We build and lease pick-and-place robot cells for solar-cell and circuit-board plants, and we pay for their repair.
Suction cups mark and crack thin work, so we need a Bernoulli non-contact gripper, which holds a workpiece by fast air flowing over its face.

1. **Volume and cost.** 2,000 a year for at least five years, at no more than USD 60 each.
2. **Work.** Silicon wafers and cells from 0.18 mm thick, thin glass, circuit boards, and plastic film from 0.5 mm. At 1 bar, nothing that could scratch the work may touch it.
3. **Holding.** 10 N at 1 bar, at rest. We take our own margin for motion. Light work must also withstand 1 N sideways (100 g at 10 m/s²).
4. **Release.** The work must let go when the air stops, without a blow-off pulse.
5. **Air.** Unoiled, to ISO 8573-1 class 7:4:4. Working pressure is 1 bar; a supply of 6 bar must do no damage. Use no more than 130 l/min at 1 bar, and keep units within 15% of each other, so that we can swap them without retuning.
6. **Size.** Nominal 60 mm gripping face, no wider. Height up to 35 mm, mass up to 140 g.
7. **Mounting.** Our adapter is 40 mm across and has four M5 screws on a 28 mm pitch circle, at 45° to the side hose.
8. **Hose.** A G1/8 fitting (ISO 228-1, thread 6 mm long, seal face 15 mm across) comes either through the adapter's centre or from the side. Our fitters must be able to change from one to the other with hand tools.
9. **Surroundings.** Indoors, 0 to 60 °C.
10. **Repair.** Whatever touches the work will wear. A fitter must be able to replace it with hand tools, without changing how the gripper holds.
11. **Later variant.** We will also order a version with a soft rubber stud, 5 mm shank, in the middle of the face. Leave a place for it.

The designer's answer:

## What 10 N asks of the air

Over a 59.5 mm face (2,780 mm²), 10 N is a mean pressure drop of only 3.6 kPa. The hard part is an even, repeatable air film. The other load cases are:

- **Weight:** 1 kg uses up 9.8 N, so the rating has no margin. With a factor of 2 and a lift at 5 m/s², 10 / (2 × 14.8) leaves 0.34 kg.
- **Sideways:** a 100 g part leaves 9 N on the contact points. Resisting 1 N needs a friction coefficient of 0.11; I expect about 0.2 from a hard, slippery plastic.
- **Overpressure:** 6 bar on a nozzle core 35.5 mm across pushes it out with 0.6 × 990 = 594 N.

## Choosing the layout

| Choice | Taken | Alternative | Why the alternative loses |
|---|---|---|---|
| Nozzle | Continuous ring slot | Eight drilled jets | For the same area each jet is 0.94 mm across, and they stand 14 mm apart; thin work is pulled unevenly |
| Setting the slot | Shim chosen by air flow | Fixed seat | Two heights at ±0.01 mm move a 0.05 mm slot by up to 0.02 mm, about 40% of the flow |
| Holding the core | Hollow threaded stem | Press fit | The core must come out again to change the shim |
| Outer support | Three studs | Closed rim ring | A closed ring blocks the exhaust |
| Main metal | Aluminium | Steel | Body and core weigh about 113 g; steel makes that 330 g |

## A slot of 0.05 mm

The slot's area is π × 35.5 × 0.05 = 5.6 mm². Choked at 2 bar absolute, with a discharge coefficient of 0.83, it passes 0.83 × 5.6×10⁻⁶ × 200,000 × 0.0404 / √293 = 2.2 g/s, or 110 l/min.

The chamber is 30 mm across, and its mouth turns into the face on a 4 mm radius. The core's lip curves on 6 mm, so the passage narrows steadily to the slot. Air leaves at 18° to the face and follows the rest of the mouth, out to 38 mm diameter.

A stock shim's step of 0.01 mm changes the flow by 21 l/min. Choosing the nearest step would leave ±0.005 mm, or about ±10%, and two units could differ by up to 22%. That is too coarse for 15% between any two units, so the shims are measured and sorted in steps of 0.005 mm, which leaves about ±5%. They cost more than stock ones and still vary within a step, so a unit outside 104 to 116 l/min gets another; 116 / 104 keeps any two within 12%. Shims from 0.28 to 0.34 mm cover the turning tolerances and the anodic coat, so any core fits any body. This is cheaper than grinding or matching pairs.

A 14 mm H7/g6 pilot centres the core. Its greatest play, 0.035 mm, lets the core shift 0.017 mm, which makes the slot uneven by 0.017 × sin 18° = 0.005 mm.

## Holding the core against 6 bar

The stem is M8 x 0.5 with about 8 mm engaged. The fine thread leaves room for a 5 mm air bore. At 2.5 N m the clamp force is about 2.5 / (0.2 × 0.008) = 1,560 N, well over 594 N. The weakest section is the thread relief, 7.3 mm outside and 5 mm inside: 22 mm², so 70 MPa from clamping, and at most (1,560 + 594) / 22 = 98 MPa with 6 bar added. 6061-T6 yields at about 240 MPa.

The seat needs no seal, because supply air stands on both sides of it. The thinnest chamber wall, 3 mm at the hub's flat, sees about 0.6 × 15 / 3 = 3 MPa.

## Two ways in for the hose

One G1/8 port lies in the mounting face and one in a flat on the hub. The flat is 17.4 mm wide, enough for the 15 mm seal. A bought plug closes whichever port is unused.

From the top port, air passes through the 5 mm stem bore and four 2.5 mm cross holes. Each stage has 19.6 mm², 3.5 times the slot. From the side port it rises through a 5 mm passage. A 6 mm fitting thread covers part of that passage but leaves about 14.7 mm², still 2.6 times the slot.

The hub is 40 mm across to match the adapter. There are no cables, and the hose and valve belong to the cell.

## Touching the work without marking it

A centre ring and three studs on a 52 mm circle hold the work 0.55 mm off the body. The core stands 0.1 mm proud, which leaves 0.45 mm for sag, or 0.38 mm if the ring is at its lowest. I estimate 0.14 mm of sag for 0.18 mm silicon at 10 N, and 0.27 to 0.32 mm for 0.5 mm film. Spacers 0.15 mm shorter would do for silicon, but would leave 0.23 mm at worst, and film would touch the core. The greater height may weaken the hold, so 10 N must be tested at it.

Both spacers are acetal: softer than silicon or glass, and stiff enough to keep the gap. Film and circuit-board lacquer may be softer still, so they must be tested for marks; if any show, the spacers need a softer plastic. Each sits on the floor of its pocket, so its own length and the pocket depth set its height over the metal around it. Notches through the ring's bead let pressure equalise, so the work lets go. The ring's slit 5 mm socket is the place for the later rubber stud and stays empty here.

## Making 2,000 a year

| Piece | Count | Material | Process |
|---|---|---|---|
| Body | 1 | Aluminium 6061-T6 | Turned from both ends, milled, drilled, anodised clear |
| Core | 1 | Aluminium 6061-T6 | Turned, milled, drilled, anodised dark grey |
| Centre ring | 1 | Acetal | Injection moulded |
| Stud | 3 | Acetal | Turned from rod |
| Shim, 8.4 x 12 x 0.3 | 1 | Stainless steel 304 | Bought, measured and sorted in steps of 0.005 mm |
| Blanking plug, G1/8 | 1 | Brass, nickel-plated | Bought |
| Plug seal | 1 | PTFE | Bought with the plug |

A casting would still need turning at every surface that guides air or sets a height, so bar stock saves a tool. Stem, shoulder, pilot and lip of the core are turned in one chucking, which keeps the lip true to its seat.

The cost aim splits the spacers. The studs are plain round parts, and at 6,000 a year turning avoids a mould. The ring has notches, slits, ribs and a hollow back; over five years, 10,000 rings justify a mould rather than milling each one.

## Assembly and repair

1. Clear any burrs from the crossing holes, then wash the body and core.
2. Lay in a shim, screw in the core with a pin spanner and read the flow at 1 bar with the side port stopped.
3. Fit the right shim, put removable threadlocker on the stem and tighten to 2.5 N m. Read the flow again; if it is outside 104 to 116 l/min, fit another shim.
4. Press the ring and studs to their floors.
5. Fit the plug, then test flow, holding force and leakage.

A worn stud is pushed out by a pin through the 1.7 mm hole behind it. A 1 mm hook through a slit pulls out the ring. Neither job moves the core.

## Check against the brief

| Need | Verdict |
|---|---|
| 2,000 a year, USD 60 | Not costed; bar stock, turned studs and chosen shims serve the aim, but pieces and assembly must be priced before release |
| Silicon from 0.18 mm clear of metal | To be tested; 0.14 mm estimated sag against 0.38 mm at worst |
| Glass and circuit boards clear of metal | To be tested on the thinnest, limpest work |
| Film from 0.5 mm clear of metal at 1 bar | To be tested on the softest film, which sags further; estimated sag is 0.27 to 0.32 mm against 0.55 - 0.1 - 0.07 = 0.38 mm at worst |
| No scratches from the spacers | To be tested on film and lacquered circuit boards; if marks show, the spacers need a softer plastic |
| 10 N at 1 bar | To be tested; the height that film needs may weaken the hold, and if it falls short, the slot or the spacers must change |
| 1 N sideways with light work | To be tested; needs friction of 0.11 |
| Release without a pulse | To be tested |
| Unoiled air, class 7:4:4 | No piece needs oil; dust stays open, as class 7 limits its mass and not its grain size |
| At most 130 l/min | To be tested on each unit; set to 110 l/min, and passed at no more than 116 |
| Units within 15% of each other | To be tested on each unit; the limits of 104 and 116 l/min keep any two within 12% |
| 6 bar without damage | Met for the core joint and chamber wall; plug leakage to be tested |
| 60 mm wide, 35 mm high | Met: 59.5 mm and 30.55 mm |
| 140 g | Met: under 120 g |
| Adapter and G1/8 hose, either way | Met: 40 mm hub, four M5 on 28 mm at 45°, 17.4 mm flat for the 15 mm seal; the plug's sealing after a change of port is to be tested |
| 0 to 60 °C | To be tested; long heat relaxes the pressed acetal |
| Wear parts replaced by hand, same hold after | Met for the tools, and the slot stays as set; the hold with a new ring, up to 0.07 mm off in height, is to be tested |
| Place for a rubber stud | Met for size: 5 mm socket, 5 mm shank; its grip is to be tested with the stud |

There are three weak spots, and all stay open. After 1,000 hours at 60 °C, a stud's grip at 0 °C may fall from about 145 N to 14 to 27 N; the pull it must withstand has to be worked out, and its band changed if that is too little. One chip can block part of the slot; a filter finer than 0.05 mm isn't in the model yet, and must be added or asked of the buyer. Lost air drops the work, so the cell's stop circuit must keep the valve open. That is no help if the supply or hose fails, and falling glass can cut someone, so the cell needs a guard whose door unlocks only once the gripper holds nothing. The instructions supplied with the gripper must make both a condition of its use, and the buyer has yet to agree.

design.py (build123d, millimetres) builds the pieces and their assembly, and ends with product, the parts list, where each made piece names the folder of its shop programs. Its other words: bodies: what moves as one, the first standing still; joins: how the copies of a body hold; joints: a tree, each at 0 in the pose drawn; holds_by: the pair that keeps a setting, or hand, or load; order: each copy with the way it comes from, and how far; show: about six seconds of the product at work; comes_out: pulls right out; part_of: the larger machine; carries: the load of its use; yearly: how many are made in a year; spec: the ratings, loads, sizes and flows of such a product; tools: tool points with their payload.

FILE: design.py
"""Bernoulli gripper, size 60, standing on its mounting face with the gripping face up.

Air enters by either G1/8 port, fills the ring chamber round the core and leaves by the slot under the core's lip.
It follows the round mouth out over the face, where its low pressure draws the workpiece against the centre ring and the three studs.
"""

from math import asin, cos, radians, sin, tan

from build123d import *


EDGE_BREAK = 0.2
LEAD_IN = 0.3
ROOT_R = 0.4
DRILL_POINT = 140

# Body, outside
HEIGHT = 30
PLATE_D = 59.5
PLATE_T = 8  # at the hub
BACK_ANGLE = 10  # the plate's back is a cone that thins it toward the rim
BEVEL_W = 1.5
BEVEL_ANGLE = 20
HUB_D = 40
HUB_ROOT_R = 0.5
ACROSS_FLAT = 38
FLAT_LEDGE = 0.5  # left between the flat and the plate

# Mounting face: four M5 threads, ISO 261
MOUNT_COUNT = 4
MOUNT_PCD = 28
MOUNT_ANGLE = 45
MOUNT_D = 5
MOUNT_PITCH = 0.8
MOUNT_DEPTH = 8
MOUNT_DRILL = 4.2
MOUNT_DRILL_DEPTH = 10.5

# Ports: G1/8, ISO 228-1
PORT_D = 9.728
PORT_PITCH = 0.907
PORT_DRILL = 8.8
PORT_MOUTH_D = 10.2
PORT_MOUTH_ANGLE = 60
PORT_DEPTH = 8
PORT_DRILL_DEPTH = 9.4
SIDE_PORT_Z = 11

# Air ways of the body
PASSAGE_D = 5
PASSAGE_OFFSET = 11
PASSAGE_DEPTH = 7
CHAMBER_D = 30
CHAMBER_DEPTH = 9
MOUTH_R = 4  # runs on past the lip, which so lies sunk in it

# Seat of the core: the pilot centres it, and an M8 x 0.5 thread, 8 long, draws its shoulder down on the shim
PILOT_D = 14  # H7/g6
PILOT_PLAY = 0.02
SEAT_Z = 19
STEM_D = 8
STEM_PITCH = 0.5
STEM_L = 10
STEM_CHAMFER = 0.4
RELIEF_D = 7.3
RELIEF_W = 1.5

# Shim that sets the slot: chosen by the air flow after anodising, so that any core fits any body
SHIM_BORE = 8.4
SHIM_D = 12
SHIM_T = 0.3  # measured and sorted from 0.28 to 0.34 in steps of 0.005; the coat on mouth and lip takes two steps

# Core
CORE_D = 35.5
SLOT = 0.05  # 5.6 mm2 all round: choked at 1 bar it passes 110 l/min
CORE_PROUD = 0.1  # over the body's face, which leaves 0.45 for a thin workpiece to sag
LIP_R = 6  # more than the mouth's radius, so the way narrows evenly to the slot
LIP_EDGE_R = 0.1
CONE_FOOT_D = 15
CONE_TOP_D = 28
CONE_GAP = 0.4  # over the chamber's floor
FEED_D = 5  # bore of the stem, 3.5 times the slot's area
FEED_DEPTH = 14.5
CROSS_COUNT = 4  # holes from that bore into the chamber, of the same area in all
CROSS_D = 2.5
CROSS_Z = 3.6  # over the shoulder
CROSS_ANGLE = 45  # from the spanner holes
POCKET_ROOT_R = 0.2
UNDERCUT_DEPTH = 0.1  # in the pocket's wall: the ring's ribs spring out into it and stay caught when heat has eased their grip
UNDERCUT_H = 1.8  # over the pocket's floor
UNDERCUT_RAMP = 0.3  # lets a worn ring be pulled out
SPANNER_COUNT = 2
SPANNER_D = 4.2
SPANNER_SPAN = 22
SPANNER_DEPTH = 2.5
SPANNER_MOUTH_D = 4.5
CORE_TURN = 21  # where the thread comes tight

# Spacers: wear parts, pressed lightly to the floors of their pockets, which set their crowns in one plane
STAND_OFF = 0.55  # film from 0.5 thick sags by up to 0.32
SPACER_LEAD_H = 0.8
SPACER_LEAD_W = 0.3
DRAFT = 1

# Centre ring
RING_D = 16
RING_H = 4.75
RING_PLAY = 0.1  # between the ribs, which alone hold it
RING_RIBS = 4
RIB_PRESS = 0.25  # interference over the ribs, which crush: it pulls out with about 110 N
RIB_R = 0.3
RING_WALL = 1.5
WEB_T = 1.4
BEAD_R = 1
BEAD_H = 1.2
BEAD_PCD = 13.8
NOTCH_COUNT = 4
NOTCH_W = 0.8
NOTCH_FLANK = 10
NOTCH_R = 0.4
NOTCH_ANGLE = 45  # from the gate
SOCKET_D = 5
SLEEVE_D = 7.2
COLLAR_H = 0.6
COLLAR_ROOT_R = 0.15
SLIT_W = 1.2
SLIT_SPAN = 7.6
SLIT_R = 0.3
RING_TURN = 57

# The ring's gate, on the foot of its sleeve, and the groove under it in the core, which clears the vestige at any turn
GATE_PCD = (SOCKET_D + SLEEVE_D) / 2
GATE_RELIEF_W = 2
GATE_RELIEF_DEPTH = 0.7  # the vestige stands 0.5 at most

# Rim studs
STUD_COUNT = 3
STUD_PCD = 52
STUD_D = 5  # the pocket is reamed H7
STUD_DRILL = 4.85
REAM_SHORT = 0.5  # the reamer stops so far over the floor
STUD_H = 4.85
STUD_EDGE_R = 0.5
STUD_PRESS = 0.09  # interference of the band, which alone holds it, also in the cold after long heat
STUD_PLAY = 0.03  # over and under the band
STUD_BAND_Z = 2  # over the foot
STUD_BAND_H = 0.3
STUD_BAND_RAMP = 0.15
DIMPLE_D = 1.4
VENT_D = 1.7  # vents the pocket and takes the pin that pushes a worn stud out

# Blanking plug G1/8, with a sealing ring in its thread
PLUG_L = 6.5
PLUG_CHAMFER = 0.6
PLUG_KEY = 5  # hexagon key, ISO 2936
PLUG_KEY_DEPTH = 3.5
PLUG_KEY_MOUTH_D = 5.9
GROOVE_AT = 1.4
GROOVE_W = 2.3
GROOVE_D = 7.4
SEAL_D = 9.8  # PTFE: the port's thread cuts in and squeezes it by a quarter on average
SEAL_W = 1.6

HUB_H = HEIGHT - PLATE_T
FLAT_X = HUB_D / 2 - ACROSS_FLAT
FLAT_H = HUB_H - FLAT_LEDGE
SIDE_PORT = Location((FLAT_X, 0, SIDE_PORT_Z), (0, -90, 0))
RIM_LOW_Z = HUB_H + (PLATE_D - HUB_D) / 2 * tan(radians(BACK_ANGLE))
RIM_TOP_Z = HEIGHT - BEVEL_W * tan(radians(BEVEL_ANGLE))
CHAMBER_Z = HEIGHT - CHAMBER_DEPTH
STEM_DRILL = STEM_D - STEM_PITCH
STEM_TAP_Z = PORT_DRILL_DEPTH - 2 * STEM_PITCH
CONTACT_Z = HEIGHT + STAND_OFF
STUD_Z = CONTACT_Z - STUD_H
RING_Z = CONTACT_Z - RING_H
WEB_TOP = RING_H - BEAD_H
SHOULDER_Z = SEAT_Z + SHIM_T

# Slopes of the lip's underside, in radians: at its edge, where it lies parallel to the mouth, and at its root
EXIT_SLOPE = asin((CHAMBER_D / 2 + MOUTH_R - CORE_D / 2) / (MOUTH_R + SLOT))
ROOT_SLOPE = asin(sin(EXIT_SLOPE) + (CORE_D - CONE_TOP_D) / 2 / LIP_R)

# Heights on the core, from its shoulder
CONE_Z = CHAMBER_Z + CONE_GAP - SHOULDER_Z
LIP_Z = HEIGHT - MOUTH_R + (MOUTH_R + SLOT) * cos(EXIT_SLOPE) - SHOULDER_Z
LIP_ROOT_Z = LIP_Z - LIP_R * (cos(EXIT_SLOPE) - cos(ROOT_SLOPE))
CORE_TOP = HEIGHT + CORE_PROUD - SHOULDER_Z
POCKET_Z = RING_Z - SHOULDER_Z

# Turned contours, corner by corner: (radius, z), or (radius, z, fillet)
BODY_BACK = [
    (HUB_D / 2 - EDGE_BREAK, 0),
    (HUB_D / 2, EDGE_BREAK),
    (HUB_D / 2, HUB_H, HUB_ROOT_R),
    (PLATE_D / 2, RIM_LOW_Z, EDGE_BREAK),
    (PLATE_D / 2, RIM_TOP_Z),
]
BODY_CHAMBER = [
    (CHAMBER_D / 2, HEIGHT, MOUTH_R),
    (CHAMBER_D / 2, CHAMBER_Z, ROOT_R),
    (PILOT_D / 2 + LEAD_IN, CHAMBER_Z),
    (PILOT_D / 2, CHAMBER_Z - LEAD_IN),
    (PILOT_D / 2, SEAT_Z, ROOT_R),
    (STEM_D / 2 + EDGE_BREAK, SEAT_Z),
    (STEM_DRILL / 2, SEAT_Z - EDGE_BREAK - STEM_PITCH / 2),
]
CORE_STEM = [
    (STEM_D / 2 - STEM_CHAMFER, -STEM_L),
    (STEM_D / 2, STEM_CHAMFER - STEM_L),
    (STEM_D / 2, 0),
]
CORE_HEAD = [
    ((PILOT_D - PILOT_PLAY) / 2 - LEAD_IN, 0),
    ((PILOT_D - PILOT_PLAY) / 2, LEAD_IN),
    ((PILOT_D - PILOT_PLAY) / 2, CONE_Z, ROOT_R),
    (CONE_FOOT_D / 2, CONE_Z),
    (CONE_TOP_D / 2, LIP_ROOT_Z),
]
CORE_POCKET = [
    (RING_D / 2 + LEAD_IN, CORE_TOP),
    (RING_D / 2, CORE_TOP - LEAD_IN),
    (RING_D / 2, POCKET_Z + UNDERCUT_H + UNDERCUT_RAMP),
    (RING_D / 2 + UNDERCUT_DEPTH, POCKET_Z + UNDERCUT_H),
    (RING_D / 2 + UNDERCUT_DEPTH, POCKET_Z, POCKET_ROOT_R),
    (0, POCKET_Z),
]
STUD_SIDE = [
    ((STUD_D - STUD_PLAY) / 2, STUD_H, STUD_EDGE_R),
    ((STUD_D - STUD_PLAY) / 2, STUD_BAND_Z + STUD_BAND_H + STUD_BAND_RAMP),
    ((STUD_D + STUD_PRESS) / 2, STUD_BAND_Z + STUD_BAND_H),
    ((STUD_D + STUD_PRESS) / 2, STUD_BAND_Z),
    ((STUD_D - STUD_PLAY) / 2, STUD_BAND_Z - STUD_BAND_RAMP),
    ((STUD_D - STUD_PLAY) / 2, SPACER_LEAD_H),
    ((STUD_D - STUD_PLAY) / 2 - SPACER_LEAD_W, 0),
]


def point_h(d, angle=DRILL_POINT):
    """Height of a cone of that diameter and included angle."""
    return d / 2 / tan(radians(angle / 2))


def half_section(*corners):
    """The sketch for a revolve about Z."""
    with BuildSketch(Plane.XZ) as section:
        Polygon(*[corner[:2] for corner in corners], align=None)
        for r, z, radius in (corner for corner in corners if len(corner) == 3):
            fillet(section.vertices().sort_by_distance((r, z, 0))[0], radius)
    return section.sketch


def blind_hole(drill, depth, mouth=None, mouth_angle=90, thread=None, thread_depth=None):
    """A drilled hole from z = 0 downward, with its point, countersink and thread."""
    with BuildPart(mode=Mode.PRIVATE) as hole:
        revolve(half_section((0, 0), (0, -depth - point_h(drill)), (drill / 2, -depth), (drill / 2, 0)), Axis.Z)
        if mouth:
            revolve(half_section((0, 0), (0, -point_h(mouth, mouth_angle)), (mouth / 2, 0)), Axis.Z)
        if thread:
            Cylinder(thread / 2, thread_depth, align=(Align.CENTER, Align.CENTER, Align.MAX))
    return hole.part


def crush_ribs(d, count):
    """Ribs for a pocket of diameter d, tapered at their feet."""
    crest = (d + RIB_PRESS) / 2
    with BuildPart(mode=Mode.PRIVATE) as ribs:
        with BuildSketch(Plane.XY.offset(SPACER_LEAD_H)):
            with PolarLocations(crest - RIB_R, count, 180 / count):
                Circle(RIB_R)
        extrude(amount=WEB_TOP - SPACER_LEAD_H)
        chamfer(ribs.edges().group_by(Axis.Z)[0], RIB_R / 2)
    return ribs.part


def make_body():
    """Hub and plate in one piece; the origin is the middle of the mounting face."""
    port = blind_hole(PORT_DRILL, PORT_DRILL_DEPTH, PORT_MOUTH_D, PORT_MOUTH_ANGLE, PORT_D, PORT_DEPTH)
    mounting_hole = blind_hole(MOUNT_DRILL, MOUNT_DRILL_DEPTH, MOUNT_D + 2 * LEAD_IN, thread=MOUNT_D, thread_depth=MOUNT_DEPTH)
    passage = blind_hole(PASSAGE_D, PASSAGE_DEPTH)
    with BuildPart() as body:
        # Hub, plate, bevel, ring chamber and pilot bore
        revolve(half_section((STEM_DRILL / 2, 0), *BODY_BACK, (PLATE_D / 2 - BEVEL_W, HEIGHT), *BODY_CHAMBER), Axis.Z)
        # Thread for the core's stem
        with BuildSketch(Plane.XY.offset(STEM_TAP_Z)):
            Circle(STEM_D / 2)
        extrude(amount=SEAT_Z - STEM_TAP_Z, mode=Mode.SUBTRACT)
        # Flat, with its edge broken
        with BuildSketch(Plane.XZ):
            Polygon((-HUB_D, 0), (FLAT_X + EDGE_BREAK, 0), (FLAT_X, EDGE_BREAK), (FLAT_X, FLAT_H), (-HUB_D, FLAT_H), align=None)
        extrude(amount=HUB_D / 2, both=True, mode=Mode.SUBTRACT)
        # Top port and mounting holes
        with Locations(Rot(180, 0, 0)):
            add(port, mode=Mode.SUBTRACT)
            with PolarLocations(MOUNT_PCD / 2, MOUNT_COUNT, MOUNT_ANGLE):
                add(mounting_hole, mode=Mode.SUBTRACT)
        # Side port and its passage to the chamber
        with Locations(SIDE_PORT):
            add(port, mode=Mode.SUBTRACT)
        with Locations((-PASSAGE_OFFSET, 0, CHAMBER_Z)):
            add(passage, mode=Mode.SUBTRACT)
        # Stud pockets and their vents
        with Locations((0, 0, HEIGHT)), PolarLocations(STUD_PCD / 2, STUD_COUNT):
            CounterSinkHole(STUD_D / 2, STUD_D / 2 + LEAD_IN, HEIGHT - STUD_Z - REAM_SHORT, counter_sink_angle=90)
            Hole(STUD_DRILL / 2, HEIGHT - STUD_Z)
            Hole(VENT_D / 2, PLATE_T)
    return body.part


def make_core():
    """The mushroom that turns the air outward; the origin is the middle of its shoulder."""
    feed = blind_hole(FEED_D, FEED_DEPTH, FEED_D + 2 * LEAD_IN)
    spanner_hole = blind_hole(SPANNER_D, SPANNER_DEPTH, SPANNER_MOUTH_D)
    with BuildPart() as core:
        # Stem, shoulder, pilot and cone
        revolve(half_section((0, -STEM_L), *CORE_STEM, *CORE_HEAD, (CONE_TOP_D / 2, CORE_TOP), (0, CORE_TOP)), Axis.Z)
        # Lip, its edge rounded on the workpiece's side
        with BuildSketch(Plane.XZ) as lip:
            with BuildLine():
                root, edge = CORE_HEAD[-1], (CORE_D / 2, LIP_Z)
                RadiusArc(root, edge, LIP_R)
                Polyline(edge, (CORE_D / 2, CORE_TOP), (CONE_TOP_D / 2, CORE_TOP), root)
            make_face()
            fillet(lip.vertices().sort_by_distance((CORE_D / 2, CORE_TOP, 0))[0], LIP_EDGE_R)
        revolve(axis=Axis.Z)
        # Thread relief
        with BuildSketch():
            Circle(PILOT_D / 2)
            Circle(RELIEF_D / 2, mode=Mode.SUBTRACT)
        extrude(amount=-RELIEF_W, mode=Mode.SUBTRACT)
        # Undercut pocket for the centre ring, and blind holes for a pin spanner
        revolve(half_section((0, CORE_TOP), *CORE_POCKET), Axis.Z, mode=Mode.SUBTRACT)
        with Locations((0, 0, CORE_TOP)), PolarLocations(SPANNER_SPAN / 2, SPANNER_COUNT):
            add(spanner_hole, mode=Mode.SUBTRACT)
        # Groove in the pocket's floor for the ring's gate vestige
        with BuildSketch(Plane.XY.offset(POCKET_Z)):
            Circle((GATE_PCD + GATE_RELIEF_W) / 2)
            Circle((GATE_PCD - GATE_RELIEF_W) / 2, mode=Mode.SUBTRACT)
        extrude(amount=-GATE_RELIEF_DEPTH, mode=Mode.SUBTRACT)
        # Air way from the top port to the chamber
        with Locations(Pos(0, 0, -STEM_L) * Rot(180, 0, 0)):
            add(feed, mode=Mode.SUBTRACT)
        with Locations((0, 0, CROSS_Z)), PolarLocations((FEED_D + CONE_TOP_D) / 4, CROSS_COUNT, CROSS_ANGLE):
            Cylinder(CROSS_D / 2, CONE_TOP_D / 2, rotation=(0, 90, 0), mode=Mode.SUBTRACT)
    return core.part


def make_centre_ring():
    """The middle spacer; the origin is the middle of its foot."""
    r, lean, hollow_h = (RING_D - RING_PLAY) / 2, tan(radians(DRAFT)), WEB_TOP - WEB_T
    low_r = r - (WEB_TOP - SPACER_LEAD_H) * lean
    wall_r = RING_D / 2 - RING_WALL
    with BuildPart() as ring:
        # Half-round bead
        with BuildSketch(Plane.XZ):
            with Locations((BEAD_PCD / 2, WEB_TOP)):
                SlotOverall(2 * BEAD_H, 2 * BEAD_R, rotation=90)
        revolve(axis=Axis.Z)
        # Notches, which vent the room inside the bead so that the workpiece lets go
        with BuildSketch(Plane.XY.offset(WEB_TOP - BEAD_H)):
            with PolarLocations(BEAD_PCD / 2, NOTCH_COUNT, NOTCH_ANGLE):
                Rectangle(4 * BEAD_R, NOTCH_W - 2 * BEAD_H * tan(radians(NOTCH_FLANK)))
        extrude(amount=3 * BEAD_H, taper=-NOTCH_FLANK, mode=Mode.SUBTRACT)
        fillet([edge for flank in ring.faces().filter_by(lambda face: face.is_planar) for edge in flank.edges()], NOTCH_R)
        split(bisect_by=Plane.XY.offset(WEB_TOP))
        # Disc with its lead-in, socket and collar
        revolve(half_section(
            (SOCKET_D / 2 + WEB_TOP * lean, 0), (low_r - SPACER_LEAD_W, 0), (low_r, SPACER_LEAD_H), (r, WEB_TOP), (SLEEVE_D / 2, WEB_TOP, COLLAR_ROOT_R),
            (SLEEVE_D / 2, WEB_TOP + COLLAR_H, EDGE_BREAK), (SOCKET_D / 2, WEB_TOP + COLLAR_H), (SOCKET_D / 2, WEB_TOP)), Axis.Z)
        add(crush_ribs(RING_D, RING_RIBS))
        # Hollow back
        revolve(half_section(
            (SLEEVE_D / 2 - hollow_h * lean, 0), (wall_r + hollow_h * lean, 0),
            (wall_r, hollow_h, ROOT_R), (SLEEVE_D / 2, hollow_h, ROOT_R)), Axis.Z, mode=Mode.SUBTRACT)
        # The slit socket grips the rubber stud of the sister version, and stays empty in this one.
        # A 1 mm hook reaches through a slit under the web, and pulls a worn ring straight out.
        with BuildSketch(Plane.XY.offset(WEB_TOP)) as slits:
            with PolarLocations(0, NOTCH_COUNT // 2, NOTCH_ANGLE, angular_range=180):
                RectangleRounded(SLIT_SPAN, SLIT_W, SLIT_R)
        extrude(amount=COLLAR_H, mode=Mode.SUBTRACT)
        extrude(slits.sketch, amount=-WEB_TOP, taper=-DRAFT, mode=Mode.SUBTRACT)
    return ring.part


def make_stud():
    """A rim spacer; the origin is the middle of its foot."""
    with BuildPart() as stud:
        # Crown, shank, band and lead-in
        revolve(half_section((0, 0), *reversed(STUD_SIDE), (0, STUD_H)), Axis.Z)
        # Dimple in the crown; the drill's point leaves no pip in it
        revolve(half_section((0, STUD_H), (0, STUD_H - point_h(DIMPLE_D)), (DIMPLE_D / 2, STUD_H)), Axis.Z, mode=Mode.SUBTRACT)
    return stud.part


def make_shim():
    """Shim ring; it lies on z = 0."""
    with BuildPart() as shim:
        with BuildSketch():
            Circle(SHIM_D / 2)
            Circle(SHIM_BORE / 2, mode=Mode.SUBTRACT)
        extrude(amount=SHIM_T)
    return shim.part


def make_blanking_plug():
    """Headless plug; the origin is the middle of its outer face, and the thread points to -z."""
    with BuildPart() as plug:
        with BuildSketch():
            Circle(PORT_D / 2)
        extrude(amount=-PLUG_L)
        chamfer(plug.edges().filter_by(GeomType.CIRCLE), PLUG_CHAMFER)
        # Groove for the seal
        with BuildSketch(Plane.XY.offset(-GROOVE_AT)):
            Circle(PORT_D)
            Circle(GROOVE_D / 2, mode=Mode.SUBTRACT)
        extrude(amount=-GROOVE_W, mode=Mode.SUBTRACT)
        # Hexagon socket with a countersunk mouth
        with BuildSketch():
            RegularPolygon(PLUG_KEY / 2, 6, major_radius=False)
        extrude(amount=-PLUG_KEY_DEPTH, mode=Mode.SUBTRACT)
        revolve(half_section((0, 0), (0, -point_h(PLUG_KEY_MOUTH_D, 120)), (PLUG_KEY_MOUTH_D / 2, 0)), Axis.Z, mode=Mode.SUBTRACT)
    return plug.part


def make_plug_seal():
    """Sealing ring at its free size; its middle plane is z = 0."""
    with BuildPart() as seal:
        with BuildSketch():
            Circle(SEAL_D / 2)
            Circle(GROOVE_D / 2, mode=Mode.SUBTRACT)
        extrude(amount=SEAL_W / 2, both=True)
        fillet(seal.edges().filter_by(GeomType.CIRCLE), EDGE_BREAK)
    return seal.part


if __name__ == "__main__":
    stud = make_stud()
    assembly = Compound(children=[
        Location((0, 0, 0)) * make_body(),  # Body-1
        Location((0, 0, SEAT_Z)) * make_shim(),  # Shim-1
        Location((0, 0, SHOULDER_Z), (0, 0, CORE_TURN)) * make_core(),  # Core-1
        Location((0, 0, RING_Z), (0, 0, RING_TURN)) * make_centre_ring(),  # Centre ring-1
        *[Pos(0, 0, STUD_Z) * place * stud for place in PolarLocations(STUD_PCD / 2, STUD_COUNT)],  # Stud
        SIDE_PORT * make_blanking_plug(),  # Blanking plug-1
        SIDE_PORT * Pos(0, 0, -GROOVE_AT - GROOVE_W / 2) * make_plug_seal(),  # Plug seal-1
    ])

STUDS = [f"Stud-{n + 1}" for n in range(STUD_COUNT)]
MOUNT_HOLES = [place.position for place in PolarLocations(MOUNT_PCD / 2, MOUNT_COUNT, MOUNT_ANGLE)]
PLUG = "blanking plug G1/8, headless, hexagon socket, with PTFE thread sealing ring"
PLUG_OUT = 8 * 360
NOZZLE = [0, (CHAMBER_D + CONE_TOP_D) / 4, HEIGHT - MOUTH_R]  # where the chamber narrows toward the slot

product = {
    "name": "Bernoulli gripper",
    "yearly": 2000,
    "part_of": "pick-and-place robot",
    "pieces": {
        "Body": {"folder": "body", "material": "aluminium 6061-T6", "finish": "#e2e2e2 anodised aluminium", "threads": [
            {"male": False, "d": STEM_D, "pitch": STEM_PITCH, "from": [0, 0, SEAT_Z], "to": [0, 0, PORT_DRILL_DEPTH]},
            {"male": False, "d": PORT_D, "pitch": PORT_PITCH, "from": [0, 0, 0], "to": [0, 0, PORT_DEPTH]},
            {"male": False, "d": PORT_D, "pitch": PORT_PITCH, "from": [FLAT_X, 0, SIDE_PORT_Z], "to": [FLAT_X + PORT_DEPTH, 0, SIDE_PORT_Z]},
            *[{"male": False, "d": MOUNT_D, "pitch": MOUNT_PITCH, "from": [x, y, 0], "to": [x, y, MOUNT_DEPTH]} for x, y, _ in MOUNT_HOLES]]},
        "Core": {"folder": "core", "material": "aluminium 6061-T6", "finish": "#58585a anodised aluminium", "threads": [
            {"male": True, "d": STEM_D, "pitch": STEM_PITCH, "from": [0, 0, -RELIEF_W], "to": [0, 0, -STEM_L]}]},
        "Centre ring": {"folder": "centre_ring", "material": "acetal (POM)", "finish": "white plastic"},
        "Stud": {"folder": "stud", "material": "acetal (POM)", "finish": "white plastic"},
        "Shim": {"bought": f"precision shim ring {SHIM_BORE} x {SHIM_D} x {SHIM_T}, measured and sorted in steps of 0.005", "material": "stainless steel 304", "finish": "stainless steel", "grams": 0.14},
        # The plug has one more turn of thread outside its groove
        "Blanking plug": {"bought": PLUG, "material": "brass", "finish": "#e8e8e8 nickel", "grams": 2.8, "threads": [
            {"male": True, "d": PORT_D, "pitch": PORT_PITCH, "from": [0, 0, -GROOVE_AT - GROOVE_W], "to": [0, 0, -PLUG_L]}]},
        "Plug seal": {"bought": PLUG, "material": "PTFE", "finish": "white plastic", "grams": 0.1},
    },
    "bodies": {"gripper": ["Body-1", "Shim-1", "Core-1", "Centre ring-1", *STUDS], "plug": ["Blanking plug-1", "Plug seal-1"]},
    "joins": [
        ["Core-1", "Body-1", "glue"],  # removable threadlocker, on the stem's thread only
        ["Centre ring-1", "Core-1", "press"],
        *[[name, "Body-1", "press"] for name in STUDS],
    ],
    # Only air moves while it grips. To feed the gripper from the side, the plug is screwed out and into the top port.
    "joints": [{"name": "side plug", "type": "screw", "on": "gripper", "moves": "plug", "at": [FLAT_X, 0, SIDE_PORT_Z], "axis": [-1, 0, 0],
                "pitch": PORT_PITCH, "range": [0, PLUG_OUT], "comes_out": True, "holds_by": ["Plug seal-1", "Body-1"]}],
    "tools": [{"on": "Centre ring-1", "at": [0, 0, CONTACT_Z], "payload_kg": 1}],
    "carries": [{"on": ["Centre ring-1", *STUDS], "newtons": 10}],
    "order": [
        {"put": ["Body-1"]},
        {"put": ["Shim-1"], "from": [0, 0, 1], "travel": 15},  # a step thinner passes 10.5 l/min less
        {"put": ["Core-1"], "from": [0, 0, 1], "travel": 25},  # pin spanner, 2.5 N m; then it passes 104 to 116 l/min at 1 bar, or gets another shim
        {"put": ["Centre ring-1"], "from": [0, 0, 1], "travel": 35},
        {"put": STUDS, "from": [0, 0, 1], "travel": 10},
        {"put": ["Blanking plug-1", "Plug seal-1"], "from": [-1, 0, 0], "travel": 20},
    ],
    "show": [{"move": {"side plug": PLUG_OUT}, "seconds": 3}, {"move": {"side plug": 0}, "seconds": 3}],
    "spec": {
        "size": [PLATE_D, PLATE_D, CONTACT_Z],
        "grams": 119,
        "celsius": [0, 60],
        "mates": [["Body-1", "G1/8"], ["Body-1", f"M{MOUNT_D}"], ["Body-1", f"PCD {MOUNT_PCD}"]],
        "loads": [{"in": "Body-1", "bar": 6}, {"on": "Stud-1", "newtons": 1, "way": [0, 1, 0], "at": [STUD_PCD / 2, 0, CONTACT_Z]}],
        # Both ways go on through the slot to the open air, and the second begins behind the plug
        "flows": [
            {"of": "air", "bar": 6, "in": [0, 0, 1], "out": NOZZLE},
            {"of": "air", "bar": 6, "in": [FLAT_X + PORT_DEPTH, 0, SIDE_PORT_Z], "out": NOZZLE},
        ],
    },
}
